Switchboard builders need an open, single-pole base for NH size 3 fuse links. One pole protects one phase of a feeder, and three stand side by side with the builder's phase barriers between them. It hangs upright in a locked, dry but warm cabinet, on a panel or on a top-hat rail. A trained person changes links with an insulated handle. The insulation must not feed a fire.

It is a middle-priced product, 30,000 a year. The maker has a toolroom, presses, moulding machines, grinding, machining and assembly benches. Suppliers offer castings, ceramics, extrusions, springs, plating, sheet work and fasteners.

These interfaces are fixed:
- **Link:** blades 6 mm thick and 32 mm deep; body 75 mm long, reaching 15 mm below the blades.
- **Jaws (IEC 60269-2):** 80 ± 3 mm apart inside, 3 to 5 mm open at rest.
- **Terminals:** M12 at 210 ± 1.5 mm centres, face 38 mm off the panel.
- **Panel:** two 10.5 mm holes, offset 30 mm across and 25 mm lengthwise.
- **Rail:** IEC 60715 TH35-7.5 and TH35-15, lips 1 or 1.5 mm thick.

| Need | Target or limit |
|---|---|
| Rating | 630 A, 690 V AC, 50 Hz |
| Heat from the link | 60 W |
| Fault current, cut off by the link | 120 kA prospective |
| Link withdrawal force | 150 to 400 N |
| Pull borne on panel or rail | 400 N, shared by both jaws |
| Terminal tightening torque | 32 N m |
| Clearance / creepage to panel, rail and fixing screws | at least 8 / 12.5 mm |
| Release from rail, from the front with a hand tool | at most 35 N |
| Length × width × height | at most 265 × 62 × 100 mm |
| Mass | at most 700 g |

# The design

**What the base has to withstand**

The base does three jobs that pull against each other. It must grip the blades hard enough to pass 630 A for years, yet let go at 400 N or less. It must take 32 N m at each terminal, and it must keep live metal away from a panel 38 mm behind the lug. The link breaks the fault, so the base only has to hold on while that happens.

**What carries the two contacts**

One option is a steel plate with two insulating posts. It would have to span both jaws, about 147 mm. At 56 mm wide and 2 mm thick that adds 147 × 56 × 2 × 7.85/1000 = 129 g, and it is dead metal that needs earthing. I choose one moulded body in PA6-GF30 V0, which is the insulation as well as the structure. It has a deck 21.5 mm high and two seats 35 mm high. A 3 mm contact on a seat puts the lug face at 38 mm.

At 30,000 a year an injection mould is the obvious process. It opens front to back, so I core the body from behind to 3 mm walls and 2 mm ribs, with draft on the faces along the pull. One slide forms the undercut grooves for the rail catch.

**One piece of copper from lug to blade**

A jaw bolted to a separate terminal bar would be easier to stamp, but it puts a joint in the current path. If that joint has 10 microohms, it makes 630² × 0.00001 = 4 W at each end. I make tab, floor, cheeks and fingers from one strip of half-hard copper ETP, 3 mm thick, silver plated. The narrowest plain section is the neck beside the bends: 31 × 3 = 93 mm², or 6.8 A/mm². That is high, but the neck is short and the copper stands in open air.

A progressive die makes the 60,000 contacts a year. It asks for one thickness, 2.5 mm inside radii and relief at the neck. The lead-in bevels are ground after bending.

**Gripping a blade that may be tilted**

Warm copper relaxes, so copper alone cannot supply the lasting force. A steel band round the jaw would, but it would be a closed ring round 630 A of alternating current and would heat up. I use open C springs of 3 mm steel wire, two to a jaw. Each one pinches one pair of fingers, so a tilted blade is still held at four places.

The fingers lean in by 1.7° from a 5.5 mm gap at their roots to about 4 mm. A blade spreads them until they lie nearly flat on it. Bevels of 12°, 8 mm long, open the mouth to 7 mm.

I estimate 105 N a side from each spring on a 6 mm blade. The bow is 26 mm from the tip, so the wire sees 105 × 26/2.65 = 1030 MPa, and about 1200 MPa inside the bow, where the curve adds 16 %. I choose patented wire of grade DH, but it relaxes in heat, and how much force it keeps in a hot jaw isn't shown yet. With about 107 N on each of eight fingers and friction of 0.3, the link pulls out at 8 × 107 × 0.3 = 257 N.

The springs' arched backs also stop the blade, 21 mm above the seat. The blade is then level with the finger tips, and the link's body hangs 41 mm off the panel, 4.5 mm clear of the seat's ledge. A wire former bends the springs, which are then stress relieved, zinc plated and baked.

**Holding the contact against the spanner**

One screw would let the contact turn. Four half-sheared dowels, 7 mm across and 1.8 mm high, sit in blind pockets 13.9 mm from the middle. Leaving friction out, each takes 32,000/(4 × 13.9) = 575 N, or 46 MPa over 7 × 1.8 mm.

An M8 screw from behind pulls on a tapped collar in the contact. The collar is 2.6 mm long in a seat 3 mm thick, so the screw's large washer lands on plastic and draws the copper down. At 8 N m the pull is about 5 kN, or 14 MPa under the washer. A spring washer follows the plastic's creep. The live screw head ends 20 mm off the panel, between two ribs.

The terminal is an M12 × 30 bolt put in from behind. Two bridges pressed out of the tab, 18.2 mm apart, hold its 18 mm head. Tab, washers and nut leave 11 mm for the lug.

**Rail and panel on the same back**

The base hangs on the upper lip by a fixed hook, and a window in the deck lets the mould form the hook's face. The lower lip needs something that gives way by 3 mm. A tongue moulded onto the deck could be only about 15 mm long. At 2 mm thick it would strain by 1.5 × 2 × 3/15² = 4 %, and I allow glass-filled nylon less than 2 %.

I therefore use a separate sliding catch, moulded in the same nylon, with a coil spring of stainless 301. Its dovetail runners bear the pull, and slopes of 30° at the roots of catch and hook press either lip thickness onto the channel floor. The spring has nine active coils of 0.7 mm wire and gives about 3 N/mm: 14 N fitted and 23 N fully drawn. A screwdriver reaches the catch through an 8.2 mm hole in the deck. The heel under the upper seat is raised so that the base can tilt onto the rail.

For a panel, two counterbored holes take M10 screws with 20 mm washers. Each counterbore floor rests on the channel wall and on a foot that reaches the panel. On a rail the feet stand free inside the trough.

Grooves at the deck's corners take the phase barriers, with 2.8 mm between their keys. The brief gives no size for the barriers, so the builder must say whether his fit. Bolts, nuts, screws and washers are bought in standard sizes.

**Putting it together**

1. The catch, with its spring on its pilot, slides from the rail channel into its guides until the barbs snap.
2. The contacts go on from the front, lined up by a dummy link, and are screwed from behind.
3. Each jaw spring is spread, passed down the slits between the fingers and released into the dimples in the fingers.
4. The terminal bolts go in from behind, and washers and nuts follow.

**Checking against the brief**

- **Size:** met, 239 × 56 × 88 mm against 265 × 62 × 100 mm.
- **Mass:** met. I specify 620 g, the sum of the pieces, against 700 g.
- **Link and jaws:** met, 80 mm apart (80 ± 3) and about 4 mm open (3 to 5).
- **Terminals and panel holes:** met, 210 mm centres, face at 38 mm, and 10.5 mm holes offset 30 × 25 mm.
- **Rail fit:** met. The catch reaches 1.7 to 2 mm behind the lip and the hook at least 2 mm, for both lip thicknesses.
- **Clearance and creepage:** met. The nearest fixing washer is over 17 mm from live metal, the panel 20 mm and the rail over 30 mm, against 8 mm; the surface paths are longer than 20 mm, against 12.5 mm.
- **630 A with a 60 W link:** to be tested. I estimate 22 W from the base itself.
- **120 kA fault:** to be tested.
- **Fire behaviour:** a V0 grade is chosen; to be tested on mouldings.
- **Withdrawal:** not met at the low end. Friction from 0.2 to 0.45 gives 171 to 385 N. Once the copper has relaxed to about 92 N a finger, the low end is 147 N, just short. Each jaw spring must press 3 N harder, which gives 8 × 95 × 0.2 = 152 N relaxed and 8 × 110 × 0.45 = 396 N new. That leaves 1 % for scatter, so the friction of plated jaws and the springs' own loss in heat, which these sums leave out, must be measured before the force is fixed.
- **Terminal torque:** to be tested. I expect the blend between seat and deck to fail at about 42 N m, which is a modest margin over 32.
- **400 N pull:** to be tested. On a rail, an even pull puts 200 N on the catch, and I estimate 70 MPa in the corners of its grooves.
- **Rail release:** 23 N plus friction against 35 N; to be tested.
- **Cost:** not costed.

One weak spot can't stay. If 200 N comes on the lower jaw alone, the catch sees 200 × 73.75/34 = 434 N, more than I trust those groove corners with, and a link pulled out askew could bring the live base off its rail. The catch's guides must be thickened to bear that load, and the hook checked for the same from the upper jaw; the section has to be worked out and may cost room in the deck.

I accept three other weak spots. Pushing both blades in at once may peak at 470 N, or 480 N with the stronger springs. The panel screws are limited to 10 N m. The terminal bolt is not captive, so a finger holds it until the nut has started.

Besides the fit of the barriers, one point stays open. A base on a rail slides along it at about 20 N, and nothing in the model stops it. The builder has to be asked whether end clamps may do so; if not, the body needs a stop of its own.

The model that follows has neither the thicker guides nor the stronger jaw springs yet. Next come:

1. The rail fixing, then a pull on each jaw alone. The body's mould waits for this, and for the builder's answers on barriers and end clamps.
2. The friction of plated jaws, the jaw springs to suit it, then withdrawal from new and aged jaws. The mould needn't wait, but no base is sold before it passes.

design.py (build123d, millimetres) builds the pieces and their assembly, and ends with product, the parts list, where each made piece names the folder of its shop programs. Its other words: bodies: what moves as one, the first standing still; joins: how the copies of a body hold; joints: a tree, each at 0 in the pose drawn; holds_by: the pair that keeps a setting, or hand, or load; stops: copies that meet at the end of a range; springs: their two ends; order: each copy with the way it comes from, and how far; show: about six seconds of the product at work; stands: false if it is held, hung or bolted down; mounted: what a wall, door or bench holds; comes_out: pulls right out; carries: the load of its use; yearly: how many are made in a year; spec: the ratings, loads, sizes and flows of such a product; turn: leaves its place by turning; tools: tool points with their payload.

FILE: design.py
"""Single-pole NH3 fuse base, 630 A, 690 V AC, for a panel or a top-hat rail."""
from math import cos, radians, sin, tan

from build123d import *


# In the pieces X runs across the base, Y along it and Z out of the panel.
LENGTH, WIDTH, HEIGHT = 239, 56, 88

# Body
DRAFT, CORE_DRAFT, EDGE_R = 1, 0.5, 0.8
WALL, RIB, WELL_W = 3, 2, 25.5  # cored back; each live screw sits between two ribs, 20 off the panel
DECK_H, DECK_END = 21.5, 34
SEAT_H, SEAT_W, SEAT_START, SEAT_END, SEAT_R, BLEND_R = 35, 43, 38, 73, 2.5, 2
LEDGE_H = 1.5  # guides the contact onto its dowel holes
SHELF_Z, SHELF_T, SHELF_X, SHELF_END = 31, 2.5, 27, 73.5
BRACKET_X, GUSSET_START, GUSSET_END = 22, 45, 55
ARCH, ARCH_R = [(32, 0), (44.7, 2), (57.5, 17), (SHELF_END, 23.5)], 15  # under a seat: y, z; the raised heel lets the base tilt onto its rail
GROOVE_W, KEY_W, KEY_OUT, KEY_Z, KEY_H = 8.4, 2.8, 4.5, 4.5, 13  # grooves for phase barriers, and their keys
LOOP_X, LOOP_Y, LOOP_L, LOOP_H, LOOP_WALL, POCKET_L = 27.6, 59, 11.5, 4.5, 1.5, 7.5  # loops for shroud clips
NOTCH_L, NOTCH_X, BAR_Z, BAR_H = 13, 26, 7.5, 2  # side notches with a latch bar
FIXINGS = [(-15, 12.5), (15, -12.5)]  # IEC 60269-2, size 3
FIXING_D, COUNTERBORE_D, COUNTERBORE_Z = 10.5, 20.5, 9.8
FOOT_Y = 9.5  # feet carry the fixing screws' load to the panel, and stand inside a rail's trough
RELEASE_Y, RELEASE_D = -24, 8.2  # a screwdriver reaches the rail catch here
WINDOW_X, WINDOW_L, WINDOW_W = 6.7, 19.5, 5.5
RAIL_W, RAIL_FLOOR, RAIL_LEAD = 35.5, 5.4, 1.2  # IEC 60715 rails TH35-7.5 and TH35-15
HOOK_H, HOOK_REACH, HOOK_LEAD = 3.8, 2.4, 0.4
WEDGE_H, WEDGE_ANGLE = 0.7, 30  # slopes at the roots of hook and catch press either rail's lips onto the floor

# Rail catch and its spring
CATCH_W, CATCH_T, CATCH_REACH, CATCH_TRAVEL, NOSE_L, NOSE_T, PLAY = 16, 3.7, 2.8, 3, 1.6, 0.5, 0.3
RUNNER_W, RUNNER_T, ARM_W, BARB, BARB_L, GUIDE_W = 2, 1.2, 1.5, 1, 3.5, 4.3
PILOT, EYE_L, EYE_W = 2.4, 9, 3
COIL_D, COIL_WIRE, COIL_FITTED, COIL_FREE = 5, 0.7, 12.5, 17

# Contact; its jaw takes the 6 x 32 blade of an NH3 link (IEC 60269-2)
STRIP, BEND_R = 3, 2.5
JAWS_APART, JAW_L, BLADE_H = 80, 33.5, 32
ROOT_GAP, LEAN = 5.5, 1.7  # the fingers close to 4; the blade spreads them until they lie flat on it
FLOOR_W, SHOULDER_ANGLE = 35.5, 69
CHEEK_L = STRIP
TAB_W, NECK_W, NECK_L, NECK_RUN, CORNER_R = 35, 31, 3.5, 4, 2.5
SLIT_W, SLIT_L, SLOT_W, SLOT_RUN, SLOT_R = 4, 28.5, 9.5, 5, 1.5  # between the fingers, and on into the shoulder
BEVEL_L, BEVEL_ANGLE = 8, 12
DIMPLE_D, DIMPLE_PITCH, DIMPLE_DOWN = 5, 19, 12  # conical seats of the springs' tips
DIMPLE_HOLE = 2.5  # the dimple is coined round a pierced hole, smaller than the wire
TERMINAL_PITCH, TERMINAL_HOLE = 210, 13  # M12 studs, IEC 60269-2
BRIDGE_PITCH, BRIDGE_L, BRIDGE_H = 22.7, 14, 2.5  # two bridges keep the bolt's head from turning
BRIDGE_W = 1.5 * STRIP
COLLAR_THREAD, COLLAR_H = 8, 2.6  # a tapped collar ends inside the seat, so that the screw (8 N m) draws the contact down on it
DOWEL_D, DOWEL_H, DOWEL_PLAY, DOWEL_GRID = 7, 1.8, 0.2, (22, 17, 2, 2)  # they bear the terminal's 32 N m

# Jaw spring: a C of wire that lies in the slots of both shoulders and pinches one pair of fingers
WIRE, SPRING_R, SPRING_ANGLE, SPRING_LEG = 3, 8, 160, 16.4
CREST_R, CREST_ANGLE = 6, 34  # its back is arched up as the blade's stop
SPRING_APART, SPRING_TILT = 4.6, 18.5

# Washers: bore, outside, thickness, split. Nuts and heads: thread, across, height.
WASHER_M12, LOCK_M12, NUT_M12, HEAD_M12, BOLT_L = (13, 24, 2.5), (12.2, 21.1, 2.5, 1), (12, 18, 10.8), (12, 18, 7.5), 30
WASHER_M8, LOCK_M8, HEAD_M8, SCREW_L = (8.4, 24, 2), (8.1, 14.8, 2, 1), (8, 13, 8), 12
SOCKET, SOCKET_DEPTH = 6, 4.4
PITCH_M12, DISH_D, DISH_H = 1.75, 8.5, 0.5  # a rolled thread leaves the bolt's end dished

JAW_Y = (JAWS_APART + JAW_L) / 2
JAW_H = HEIGHT - SEAT_H
BOLT_Y = TERMINAL_PITCH / 2 - JAW_Y
TAB_END = LENGTH / 2 - JAW_Y
MID_R = BEND_R + STRIP / 2
SHOULDER_L = ((FLOOR_W - ROOT_GAP - STRIP) / 2 + MID_R * (2 * cos(radians(SHOULDER_ANGLE)) - 1)) / sin(radians(SHOULDER_ANGLE))
FLARE_L = (SLOT_W - SLIT_W) / 2
TAB_SIDE = [(NECK_W / 2, JAW_L / 2), (NECK_W / 2, JAW_L / 2 + NECK_L), (TAB_W / 2, JAW_L / 2 + NECK_L + NECK_RUN), (TAB_W / 2, TAB_END)]
SPRING_Z = JAW_H - BLADE_H - WIRE / 2
COLLAR_D = COLLAR_THREAD + STRIP
RUNNER_X = CATCH_W / 2 + RUNNER_W
COIL_Z = HOOK_H - PILOT / 2
GUIDE_L = SEAT_START + WALL - RAIL_W / 2
CATCH_HEAD = SEAT_START - RAIL_W / 2 - COIL_FITTED
FROM_X, FROM_Y, TO_Y = (Align.MIN, Align.CENTER), (Align.CENTER, Align.MIN), (Align.CENTER, Align.MAX)
ON_BASE = (Align.CENTER, Align.CENTER, Align.MIN)


def drafted(height, angle=DRAFT, mode=Mode.ADD):
    """Extrudes the pending sketch along Z; a positive angle narrows it, a negative one widens it."""
    way = Vector(0, 0, height).normalized()
    for prism in extrude(amount=abs(height), dir=way, mode=Mode.PRIVATE).solids():
        start, *sides, _ = prism.faces().sort_by(Axis((0, 0, 0), way))
        add(prism.draft(sides, Plane(start.center(), z_dir=way), angle), mode=mode)


def shelf_plan():
    """Outline of the shelf round the upper seat."""
    with BuildSketch() as plan:
        Polygon((0, SEAT_START + WALL), (SHELF_X, SEAT_START + WALL), (SHELF_X, LOOP_Y + LOOP_L / 2),
                (SEAT_W / 2 - EDGE_R, SHELF_END), (0, SHELF_END), align=None)
        mirror(about=Plane.YZ)
        fillet(plan.vertices().group_by(Axis.Y)[-1], SEAT_R)
    return plan.sketch


def key_plan():
    """The two keys in each barrier groove, with their roots in its walls."""
    with BuildSketch() as plan:
        with GridLocations(SEAT_W, 2 * DECK_END + GROOVE_W, 2, 2), GridLocations(0, GROOVE_W, 1, 2):
            Rectangle(2 * KEY_OUT, 2 * KEY_W)
    return plan.sketch


def barrier_grooves():
    """The room of the four barrier grooves."""
    with BuildPart() as room:
        with BuildSketch(), GridLocations(SEAT_W + GROOVE_W, 2 * DECK_END + GROOVE_W, 2, 2):
            Rectangle(GROOVE_W, GROOVE_W)
        drafted(SHELF_Z + SHELF_T, -DRAFT)
    return room.part


def runner_grooves():
    """The room in which the catch's dovetailed runners slide; it widens toward the lower end."""
    with BuildPart() as room:
        for run in (-PLAY, GUIDE_L + PLAY):
            with BuildSketch(Plane.XZ.offset(RAIL_W / 2 + run)):
                with Locations((CATCH_W / 2, HOOK_H)):
                    Polygon((-BARB, -RUNNER_W), (0, -RUNNER_W), (RUNNER_W, 0), (RUNNER_W, RUNNER_T), (-BARB, RUNNER_T), align=None)
                offset(amount=PLAY / 3 + run * tan(radians(CORE_DRAFT)), kind=Kind.INTERSECTION)
        loft(ruled=True)
        mirror(about=Plane.YZ)
    return room.part


def body_front():
    """The front and sides of the body, still solid behind."""
    with BuildPart() as front:
        # Upper half of the deck, blended into the seat; the seat's ledge
        with BuildSketch():
            Rectangle(WIDTH, LENGTH)
        drafted(DECK_H)
        with BuildSketch(), Locations((0, SEAT_START)):
            RectangleRounded(SEAT_W, SEAT_END - SEAT_START, SEAT_R, align=FROM_Y)
        drafted(SEAT_H + LEDGE_H)
        fillet(front.faces().filter_by(Plane.XY).sort_by(Axis.Z)[1].inner_wires()[0].edges(), BLEND_R)
        with BuildSketch(), Locations((0, SEAT_START + WALL + EDGE_R)):
            Rectangle(WIDTH, LENGTH, align=FROM_Y)
        extrude(amount=SHELF_Z, mode=Mode.SUBTRACT)
        split(bisect_by=Plane.ZX)
        with BuildSketch(Plane.XY.offset(SEAT_H)), Locations((0, JAWS_APART / 2 - PLAY)):
            Rectangle(WIDTH, WIDTH, align=FROM_Y)
        drafted(LEDGE_H, -DRAFT, Mode.SUBTRACT)
        # Shelf, gusseted bracket and clip loops
        with BuildSketch(Plane.XY.offset(SHELF_Z)):
            add(shelf_plan())
            with Locations((0, LOOP_Y)), PolarLocations(BRACKET_X, 2):
                Rectangle(WIDTH, POCKET_L, align=FROM_X, mode=Mode.SUBTRACT)
        drafted(SHELF_T)
        with BuildSketch(Plane.XY.offset(SHELF_Z)):
            Polygon((0, 0), (SHELF_X, 0), (SHELF_X, GUSSET_START), (BRACKET_X, GUSSET_END),
                    (BRACKET_X, SHELF_END), (0, SHELF_END), align=None)
            mirror(about=Plane.YZ)
            add(shelf_plan(), mode=Mode.INTERSECT)
        drafted(-SHELF_Z)
        with BuildSketch(Plane.XY.offset(SHELF_Z)), Locations((0, LOOP_Y)):
            Rectangle(2 * LOOP_X, LOOP_L)
            with PolarLocations(BRACKET_X, 2):
                Rectangle(LOOP_X - BRACKET_X - LOOP_WALL, POCKET_L, align=FROM_X, mode=Mode.SUBTRACT)
        drafted(-LOOP_H)
        mirror(about=Plane.XZ)
        # Holes for the contacts' collars and pockets for their dowels
        with BuildSketch(Plane.XY.offset(SEAT_H - WALL)), GridLocations(0, 2 * JAW_Y, 1, 2):
            Circle((COLLAR_D + PLAY) / 2)
        drafted(WALL, -DRAFT, Mode.SUBTRACT)
        with BuildSketch(Plane.XY.offset(SEAT_H)), GridLocations(0, 2 * JAW_Y, 1, 2), GridLocations(*DOWEL_GRID):
            Circle((DOWEL_D + DOWEL_PLAY) / 2)
        drafted(-DOWEL_H - DOWEL_PLAY, CORE_DRAFT, Mode.SUBTRACT)
        # Side notches and barrier grooves
        with BuildSketch(Plane.XY.offset(BAR_Z + BAR_H)), PolarLocations(NOTCH_X, 2):
            Rectangle(WALL, NOTCH_L, align=FROM_X)
        drafted(DECK_H, -DRAFT, Mode.SUBTRACT)
        add(barrier_grooves(), mode=Mode.SUBTRACT)
        for z in (DECK_H, SHELF_Z + SHELF_T):
            rim = front.edges().filter_by_position(Axis.Z, z - PLAY, z + PLAY)
            fillet(rim.filter_by(lambda edge: abs(edge.center().X) > BRACKET_X + EDGE_R).filter_by(Plane.XY), EDGE_R)
        with BuildSketch(Plane.XY.offset(KEY_Z)):
            add(key_plan())
        drafted(KEY_H)
        # Counterbored fixing holes, release hole, and the window over the rail hook
        for places, d, z in ((FIXINGS, FIXING_D, RAIL_FLOOR), (FIXINGS, COUNTERBORE_D, COUNTERBORE_Z),
                             ([(0, RELEASE_Y)], RELEASE_D, RAIL_FLOOR)):
            with BuildSketch(Plane.XY.offset(z)), Locations(places):
                Circle(d / 2)
            drafted(DECK_H, -CORE_DRAFT, Mode.SUBTRACT)
        with BuildSketch(Plane.XY.offset(HOOK_H - HOOK_LEAD)), Locations((WINDOW_X, RAIL_W / 2)):
            Rectangle(WINDOW_L, WINDOW_W, align=TO_Y)
        drafted(DECK_H, -CORE_DRAFT, Mode.SUBTRACT)
        # Face of the hook: it opens for the tilted lip, and has a wedge at its root
        with BuildSketch(Plane.YZ.offset(WINDOW_X)), Locations((RAIL_W / 2, HOOK_H)):
            run = WEDGE_H * tan(radians(WEDGE_ANGLE))
            Polygon((-HOOK_REACH, -HOOK_LEAD), (run, -HOOK_LEAD), (run, 2 * WEDGE_H), (-run, 0), align=None)
        extrude(amount=(WINDOW_L + PLAY) / 2, both=True)
    return front.part


def make_body():
    with BuildPart() as body:
        add(body_front())
        # Arches under the seats
        with BuildSketch(Plane.YZ) as arch:
            Polygon(*ARCH[::-1], (SHELF_END, 0), align=None)
            fillet(arch.vertices().sort_by(Axis.X)[2], ARCH_R)
            mirror(about=Plane.YZ)
        extrude(amount=WIDTH / 2, both=True, mode=Mode.SUBTRACT)
        # The catch's housing runs on level through the lower heel
        with BuildSketch():
            Rectangle(CATCH_W + PLAY + 2 * GUIDE_W, SEAT_START + WALL, align=TO_Y)
        drafted(RIB, -DRAFT)
        # Rail channel round the fixed hook, and the side notches behind their bars
        with BuildSketch(Plane.XY.offset(RAIL_FLOOR)):
            Rectangle(2 * WIDTH, RAIL_W + 2 * (RAIL_FLOOR - HOOK_H + HOOK_LEAD) * tan(radians(CORE_DRAFT)))
            with Locations((WINDOW_X, RAIL_W / 2)):
                Rectangle(WINDOW_L - PLAY, 2 * HOOK_REACH, mode=Mode.SUBTRACT)
        drafted(-RAIL_FLOOR, -DRAFT, Mode.SUBTRACT)
        with BuildSketch(Plane.XY.offset(BAR_Z)), PolarLocations(NOTCH_X, 2):
            Rectangle(WALL, NOTCH_L, align=FROM_X)
        drafted(-BAR_Z, -DRAFT, Mode.SUBTRACT)
        # Hollows behind the deck: shallow between its walls and the catch's guides, deep round its bosses
        with BuildSketch() as cells:
            Rectangle(WIDTH - 2 * WALL, 2 * (DECK_END - RIB))
            Rectangle(SEAT_W - 2 * RIB, 2 * SEAT_START)
            with GridLocations(0, RAIL_W + WALL, 1, 2):
                Rectangle(WIDTH, GUIDE_W, mode=Mode.SUBTRACT)
            with PolarLocations(NOTCH_X - RIB, 2):
                Rectangle(WALL, RAIL_W, align=FROM_X, mode=Mode.SUBTRACT)
            with Locations((WINDOW_X, RAIL_W / 2)):
                Rectangle(WINDOW_L + 2 * RIB, WINDOW_W + RIB, align=TO_Y, mode=Mode.SUBTRACT)
            with Locations((0, -RAIL_W / 2)), GridLocations(CATCH_W + PLAY + GUIDE_W, 0, 2, 1):
                Rectangle(GUIDE_W, GUIDE_L, align=TO_Y, mode=Mode.SUBTRACT)
        drafted(RAIL_FLOOR, CORE_DRAFT, Mode.SUBTRACT)
        with BuildSketch():
            add(cells.sketch)
            with Locations(FIXINGS):
                Circle(COUNTERBORE_D / 2 + RIB, mode=Mode.SUBTRACT)
            with Locations((0, RELEASE_Y)):
                Circle(RELEASE_D / 2 + RIB, mode=Mode.SUBTRACT)
                Rectangle(RIB, GUIDE_L, align=TO_Y, mode=Mode.SUBTRACT)
        drafted(DECK_H - WALL, CORE_DRAFT, Mode.SUBTRACT)
        # Hollows behind the seats: the screw's well between two ribs
        with BuildSketch():
            x = BRACKET_X - WALL
            Polygon((0, SEAT_START + WALL), (x, SEAT_START + WALL), (x, GUSSET_START), (SHELF_X - WALL, GUSSET_START),
                    (x, GUSSET_END), (x, SEAT_END - WALL), (0, SEAT_END - WALL), align=None)
            with Locations((WELL_W / 2, JAW_Y)):
                Rectangle(RIB, WIDTH, align=FROM_X, mode=Mode.SUBTRACT)
            mirror(about=Plane.YZ)
            mirror(about=Plane.XZ)
        drafted(SEAT_H - WALL, CORE_DRAFT, Mode.SUBTRACT)
        # Track of the rail catch
        with BuildSketch():
            Rectangle(CATCH_W + PLAY, SEAT_START, align=TO_Y)
        drafted(RAIL_FLOOR, CORE_DRAFT, Mode.SUBTRACT)
        add(runner_grooves(), mode=Mode.SUBTRACT)
        # Lead-ins for the rail, on the channel's lower edge and behind the hook
        with BuildSketch(Plane.YZ), Locations((-RAIL_W / 2, 0), (RAIL_W / 2 - HOOK_REACH, 0)):
            RegularPolygon(RAIL_LEAD, 4)
        extrude(amount=WIDTH, both=True, mode=Mode.SUBTRACT)
        # Feet under the fixing holes; the catch passes between them on its way in
        with BuildSketch(Plane.XY.offset(RAIL_FLOOR)):
            with Locations(FIXINGS):
                Circle(COUNTERBORE_D / 2)
                Circle(FIXING_D / 2 + PLAY, mode=Mode.SUBTRACT)
            Rectangle(WIDTH, 2 * FOOT_Y, mode=Mode.INTERSECT)
            Rectangle(2 * RUNNER_X + PLAY, RAIL_W, mode=Mode.SUBTRACT)
            offset(amount=-EDGE_R)
            offset(amount=EDGE_R)
        drafted(-RAIL_FLOOR)
    return body.part


def make_rail_catch():
    # A sprung slider whose barbed arms snap into the body
    with BuildPart() as catch:
        # Head, nose and arms, with barbs on their front layer
        with BuildSketch() as plan:
            Rectangle(2 * RUNNER_X, CATCH_HEAD, align=TO_Y)
            Rectangle(CATCH_W, CATCH_REACH, align=FROM_Y)
            with GridLocations(2 * RUNNER_X - ARM_W, 0, 2, 1):
                Rectangle(ARM_W, GUIDE_L, align=TO_Y)
        drafted(-CATCH_T)
        with BuildSketch():
            with Locations((RUNNER_X, -GUIDE_L)):
                Polygon((-ARM_W, 0), (-ARM_W, -BARB_L), (-PLAY, -BARB_L), (BARB, -PLAY), (BARB, 0), align=None)
            mirror(about=Plane.YZ)
            add(plan.sketch)
        drafted(RUNNER_T)
        # Dovetail
        with BuildSketch(Plane.XZ):
            with Locations((CATCH_W / 2, 0)):
                Polygon((0, -RUNNER_W), (-PLAY, -HOOK_H), (RUNNER_W, -HOOK_H), (RUNNER_W, 0), align=None)
            mirror(about=Plane.YZ)
        extrude(amount=GUIDE_L, both=True, mode=Mode.SUBTRACT)
        # The nose's flat and wedge, and the ramp by which the rail's lip pushes it back
        with BuildSketch(Plane.YZ), Locations((CATCH_REACH, 0)):
            Polygon((-NOSE_L, 0), (0, 0), (0, RUNNER_T), (-NOSE_L - RUNNER_T * tan(radians(WEDGE_ANGLE)), RUNNER_T), align=None)
            Polygon((-CATCH_REACH, -CATCH_T), (0, -CATCH_T), (0, -NOSE_T), align=None)
        extrude(amount=RUNNER_X, both=True, mode=Mode.SUBTRACT)
        # Pilot that carries the spring and ends the travel
        with BuildSketch():
            Rectangle(PILOT, CATCH_HEAD + COIL_FITTED - CATCH_TRAVEL, align=TO_Y)
        drafted(-PILOT)
        # Eye for the screwdriver
        with BuildSketch(Plane.XY.offset(RUNNER_T)), Locations((0, RELEASE_Y + (RAIL_W + CATCH_TRAVEL) / 2)):
            RectangleRounded(EYE_L, EYE_W, EDGE_R)
        drafted(-RUNNER_T - CATCH_T, -DRAFT, Mode.SUBTRACT)
    return catch.part


def make_catch_spring():
    return make_washer(COIL_D - 2 * COIL_WIRE, COIL_D, COIL_FITTED)


def jaw_line():
    """Middle line of half a jaw: floor, cheek, shoulder and fingers."""
    with BuildLine() as line:
        floor = Line((0, STRIP / 2), (FLOOR_W / 2, STRIP / 2))
        heel = JernArc(floor @ 1, floor % 1, MID_R, 90)
        cheek = PolarLine(heel @ 1, CHEEK_L, 90)
        elbow = JernArc(cheek @ 1, cheek % 1, MID_R, SHOULDER_ANGLE)
        shoulder = PolarLine(elbow @ 1, SHOULDER_L, 90 + SHOULDER_ANGLE)
        root = JernArc(shoulder @ 1, shoulder % 1, MID_R, LEAN - SHOULDER_ANGLE)
        PolarLine(root @ 1, JAW_H - (root @ 1).Y, 90 + LEAN)
    return line.edges().sort_by(Axis.Y)


def make_contact():
    line = jaw_line()
    root, tip = line[-2] @ 0, line[-1] @ 1
    with BuildPart() as contact:
        # Half of the jaw
        with BuildSketch(Plane.XZ):
            trace(line, STRIP)
        extrude(amount=JAW_L / 2, both=True)
        # Slit between the fingers, widening into a slot for the springs
        with BuildSketch(Plane.YZ), Locations((0, JAW_H - SLIT_L)):
            Rectangle(SLIT_W, JAW_H, align=FROM_Y)
            Trapezoid(SLOT_W, FLARE_L, 45, align=TO_Y)
            with Locations((0, -FLARE_L)):
                Rectangle(SLOT_W, SLOT_W, align=TO_Y)
        extrude(amount=root.X + STRIP / 2, mode=Mode.SUBTRACT)
        with BuildSketch(Location((root.X, 0, root.Y), (0, 90 - SHOULDER_ANGLE, 0))):
            RectangleRounded(2 * SLOT_RUN, SLOT_W, SLOT_R)
            split(bisect_by=Plane.YZ)
        extrude(amount=STRIP, both=True, mode=Mode.SUBTRACT)
        fillet(contact.faces().group_by(Axis.Z)[-1].edges().group_by(SortBy.LENGTH)[0], CORNER_R)
        # Lead-in bevel and dimples
        with BuildSketch(Plane.XZ), Locations(Location(tip, LEAN)), Locations((-STRIP / 2, 0)):
            Polygon((0, 0), (0, -BEVEL_L), (BEVEL_L * tan(radians(BEVEL_ANGLE)), 0), align=None)
        extrude(amount=JAW_L / 2, both=True, mode=Mode.SUBTRACT)
        finger = Plane((tip.X, 0, tip.Y), (0, 1, 0), (1, 0, tan(radians(LEAN)))).offset(STRIP / 2)
        with Locations(finger), Locations((0, -DIMPLE_DOWN)), GridLocations(DIMPLE_PITCH, 0, 2, 1):
            CounterSinkHole(DIMPLE_HOLE / 2, DIMPLE_D / 2, STRIP, 90)
        # Half of the terminal tab, with a bridge pressed out behind
        with BuildSketch() as tab:
            Polygon((0, JAW_L / 2), *TAB_SIDE, (0, TAB_END), align=None)
            fillet(tab.vertices().filter_by(lambda v: v.X > STRIP and v.Y > JAW_L / 2 + STRIP), CORNER_R)
        extrude(amount=STRIP)
        for z, mode in ((0, Mode.ADD), (STRIP, Mode.SUBTRACT)):
            with BuildSketch(Plane.YZ.offset(BRIDGE_PITCH / 2)), Locations((BOLT_Y, z)):
                Trapezoid(BRIDGE_L + (STRIP - 2 * z) * tan(radians(45 / 2)), BRIDGE_H, 45, rotation=180, align=FROM_Y)
            extrude(amount=BRIDGE_W / 2, both=True, mode=mode)
        mirror(about=Plane.YZ)
        with Locations((0, BOLT_Y)):
            Hole(TERMINAL_HOLE / 2, STRIP)
        # Extruded collar and half-sheared dowels in the floor
        Cylinder(COLLAR_D / 2, COLLAR_H, rotation=(180, 0, 0), align=ON_BASE)
        Hole(COLLAR_THREAD / 2, STRIP + COLLAR_H)
        for z, mode in ((0, Mode.ADD), (STRIP, Mode.SUBTRACT)):
            with BuildSketch(Plane.XY.offset(z)), GridLocations(*DOWEL_GRID):
                Circle(DOWEL_D / 2)
            extrude(amount=-DOWEL_H, mode=mode)
    return contact.part


def spring_line():
    """Middle line of a jaw spring: a crest, two bows and two legs."""
    with BuildLine() as line:
        crest = CenterArc((0, -CREST_R), CREST_R, 90 - CREST_ANGLE, 2 * CREST_ANGLE)
        bow = JernArc(crest @ 0, -(crest % 0), SPRING_R, SPRING_ANGLE)
        leg = PolarLine(bow @ 1, SPRING_LEG, SPRING_ANGLE - CREST_ANGLE)
        mirror([bow, leg], Plane.YZ)
    return line.wire()


def make_jaw_spring():
    path = spring_line()
    with BuildPart() as spring:
        with BuildSketch(Plane(path @ 0, z_dir=path % 0)):
            Circle(WIRE / 2)
        sweep(path=path)
    return spring.part


def make_washer(bore, outside, thickness, gap=0):
    with BuildPart() as washer:
        with BuildSketch():
            Circle(outside / 2)
            Circle(bore / 2, mode=Mode.SUBTRACT)
            if gap:
                Rectangle(outside, gap, 180, FROM_X, Mode.SUBTRACT)
        extrude(amount=thickness)
    return washer.part


def hexagon(flats, height):
    """The blank of a nut or bolt head, its corners turned off."""
    with BuildPart() as blank:
        Cylinder(flats / 2 / cos(radians(30)), height, align=ON_BASE)
        chamfer(blank.edges().filter_by(GeomType.CIRCLE), flats / 15)
        with BuildSketch():
            RegularPolygon(flats / 2, 6, major_radius=False)
        extrude(amount=height, mode=Mode.INTERSECT)
    return blank.part


def make_nut(thread, flats, height):
    with BuildPart() as nut:
        add(hexagon(flats, height))
        Hole(thread / 2)
    return nut.part


def make_terminal_bolt(thread, flats, height):
    with BuildPart() as bolt:
        Cylinder(thread / 2, BOLT_L, rotation=(180, 0, 0), align=ON_BASE)
        chamfer(bolt.edges().sort_by(Axis.Z)[0], thread / 12)
        with Locations((0, 0, -BOLT_L)):
            Cone(DISH_D / 2, DISH_D / 4, DISH_H, align=ON_BASE, mode=Mode.SUBTRACT)
        add(hexagon(flats, height))
    return bolt.part


def make_contact_screw(thread, head, height):
    with BuildPart() as screw:
        Cylinder(thread / 2, SCREW_L, rotation=(180, 0, 0), align=ON_BASE)
        chamfer(screw.edges().sort_by(Axis.Z)[0], thread / 12)
        Cylinder(head / 2, height, align=ON_BASE)
        with BuildSketch(Plane.XY.offset(height)):
            RegularPolygon(SOCKET / 2, 6, major_radius=False)
        extrude(amount=-SOCKET_DEPTH, mode=Mode.SUBTRACT)
    return screw.part


if __name__ == "__main__":
    upright = Location((0, 0, LENGTH / 2), (90, 0, 0))
    seats = [upright * Rot(0, 0, turn) * Pos(0, JAW_Y, SEAT_H) for turn in (0, 180)]
    bows = [Location((0, side * SPRING_APART / 2, SPRING_Z), (90 - side * SPRING_TILT, 0, 0)) for side in (1, -1)]
    wells = [seat * Location((0, 0, -WALL), (180, 0, 0)) for seat in seats]
    tabs = [upright * Pos(0, end * TERMINAL_PITCH / 2, SEAT_H + STRIP) for end in (1, -1)]
    nuts = [tab * Location((0, 0, WASHER_M12[2] + LOCK_M12[2]), turn) for tab, turn in zip(tabs, (0, 45))]
    contact, jaw_spring = make_contact(), make_jaw_spring()
    assembly = Compound(children=[
        upright * make_body(),  # Body-1
        upright * Pos(0, -RAIL_W / 2, HOOK_H) * make_rail_catch(),  # Rail catch-1
        upright * Location((0, -SEAT_START, COIL_Z), (-90, 0, 0)) * make_catch_spring(),  # Catch spring-1
        *[seat * contact for seat in seats],  # Contact
        *[seat * bow * jaw_spring for seat in seats for bow in bows],  # Jaw spring
        *[well * make_washer(*WASHER_M8) for well in wells],  # Seat washer
        *[well * Pos(0, 0, WASHER_M8[2]) * make_washer(*LOCK_M8) for well in wells],  # Seat lock washer
        *[well * Pos(0, 0, WASHER_M8[2] + LOCK_M8[2]) * make_contact_screw(*HEAD_M8) for well in wells],  # Contact screw
        *[tab * Location((0, 0, -STRIP), (180, 0, 90)) * make_terminal_bolt(*HEAD_M12) for tab in tabs],  # Terminal bolt
        *[tab * make_washer(*WASHER_M12) for tab in tabs],  # Terminal washer
        *[tab * Pos(0, 0, WASHER_M12[2]) * make_washer(*LOCK_M12) for tab in tabs],  # Terminal lock washer
        *[place * make_nut(*NUT_M12) for place in nuts],  # Terminal nut
    ])


def at(x, y, z):
    """A point of the body, as the base hangs on its panel."""
    return [x, -z, y + LENGTH / 2]


def put_pair(piece, way, travel):
    return {"put": [f"{piece}-1", f"{piece}-2"], "from": way, "travel": travel}


FRONT, BACK, DOWN = [0, -1, 0], [0, 1, 0], [0, 0, -1]
NUT_OFF = round(360 * (BOLT_L - STRIP - WASHER_M12[2] - LOCK_M12[2]) / PITCH_M12)  # degrees until a nut leaves its bolt
TERMINALS = {"upper nut": 1, "lower nut": -1}

product = {
    "name": "Single-pole NH3 fuse base",
    "yearly": 30000,
    "pieces": {
        "Body": {"folder": "body", "material": "PA6-GF30 V0", "finish": "#c4c4c6 plastic"},
        "Rail catch": {"folder": "rail_catch", "material": "PA6-GF30 V0", "finish": "dark grey plastic"},
        "Catch spring": {"folder": "catch_spring", "material": "stainless spring steel 301", "finish": "stainless steel"},
        # The strip is half hard (R240), and the jaw springs are patented wire of grade DH
        "Contact": {"folder": "contact", "material": "copper ETP", "finish": "silver"},
        "Jaw spring": {"folder": "jaw_spring", "material": "spring steel", "finish": "zinc steel"},
        "Seat washer": {"bought": "ISO 7093 large washer M8", "material": "mild steel S235", "finish": "zinc steel", "grams": 6.2},
        "Seat lock washer": {"bought": "DIN 127 B spring washer M8", "material": "spring steel", "finish": "zinc steel", "grams": 1.6},
        "Contact screw": {"bought": "ISO4762 M8x12", "finish": "zinc steel"},
        "Terminal bolt": {"bought": "ISO4017 M12x30", "finish": "zinc steel"},
        "Terminal washer": {"bought": "ISO7089 M12", "finish": "zinc steel"},
        "Terminal lock washer": {"bought": "DIN 127 B spring washer M12", "material": "spring steel", "finish": "zinc steel", "grams": 4},
        "Terminal nut": {"bought": "ISO4032 M12", "finish": "zinc steel"},
    },
    "bodies": {"base": ["Body-1"], "catch": ["Rail catch-1"], "upper nut": ["Terminal nut-1"], "lower nut": ["Terminal nut-2"]},
    # The catch's barbs only keep it in its track, where it still slides
    "joins": [[f"Jaw spring-{n}", f"Contact-{(n + 1) // 2}", "snap"] for n in (1, 2, 3, 4)] + [["Rail catch-1", "Body-1", "snap"]],
    "joints": [{"name": "release", "type": "slide", "on": "base", "moves": "catch",
                "at": at(0, RELEASE_Y, COIL_Z), "axis": DOWN, "range": [0, CATCH_TRAVEL]},
               *[{"name": nut, "type": "screw", "on": "base", "moves": nut, "at": at(0, end * TERMINAL_PITCH / 2, SEAT_H),
                  "axis": FRONT, "pitch": PITCH_M12, "range": [0, NUT_OFF], "comes_out": True,
                  "holds_by": [f"Terminal lock washer-{n}", f"Terminal nut-{n}"]} for n, (nut, end) in enumerate(TERMINALS.items(), 1)]],
    "stops": [{"joint": "release", "at": end, "between": ["Rail catch-1", "Body-1"]} for end in (0, CATCH_TRAVEL)]
    + [{"joint": nut, "at": 0, "between": [f"Terminal nut-{n}", f"Terminal lock washer-{n}"]} for n, nut in enumerate(TERMINALS, 1)],
    "springs": [{"copy": "Catch spring-1", "from": ["base", at(0, -SEAT_START, COIL_Z)],
                 "to": ["catch", at(0, COIL_FITTED - SEAT_START, COIL_Z)]}],
    # The contacts are lined up by a dummy link, and a tool spreads each jaw spring as it is swung in
    "order": [
        {"put": ["Body-1"]},
        {"group": "slider", "steps": [{"put": ["Rail catch-1"]}, {"put": ["Catch spring-1"], "from": DOWN, "travel": 25}]},
        {"put": ["@slider"], "path": [[0, 0, GUIDE_L + BARB_L + 1], [0, 15, 0]]},
        put_pair("Contact", FRONT, 20),
        *[put_pair(piece, BACK, 50) for piece in ("Seat washer", "Seat lock washer", "Contact screw")],
        *[{"put": [f"Jaw spring-{n}"], "from": FRONT, "travel": 50,
           "turn": {"at": at(0, end * (JAW_Y + side * SPRING_APART / 2), SEAT_H + SPRING_Z), "axis": [end * side, 0, 0], "angle": SPRING_TILT}}
          for n, (end, side) in enumerate([(1, 1), (1, -1), (-1, 1), (-1, -1)], 1)],
        put_pair("Terminal bolt", BACK, 70),
        *[put_pair(piece, FRONT, 55) for piece in ("Terminal washer", "Terminal lock washer", "Terminal nut")],
    ],
    "show": [{"move": {"release": CATCH_TRAVEL}, "seconds": 1}, {"move": {"release": 0}, "seconds": 0.5},
             *[{"move": dict.fromkeys(TERMINALS, turn), "seconds": 2.5} for turn in (NUT_OFF / 2, 0)]],
    "carries": [{"on": ["Contact-1", "Contact-2"], "newtons": 400, "way": FRONT}],  # pulling the link from dry jaws: about 250, 400 at most
    "stands": False,
    "mounted": ["Body-1"],
    "spec": {
        "mates": [["Contact-1", "NH3 base"], ["Body-1", "DIN foot", at(WINDOW_X, 0, RAIL_FLOOR), FRONT],
                  ["Terminal bolt-1", "stud M12"], ["Terminal bolt-2", "stud M12"]],
        "swap": {"pull": FRONT, "grip": "Body-1", "release": "release", "live": False, "tools": True},  # the base, tilted off its rail
        "volts": 690, "amps": 630, "hz": 50, "ka": 120, "watts_lost": 22, "ip": 0,  # open, IP00; the link cuts the fault off
        "size": [WIDTH, HEIGHT, LENGTH], "grams": 620,
    },
}
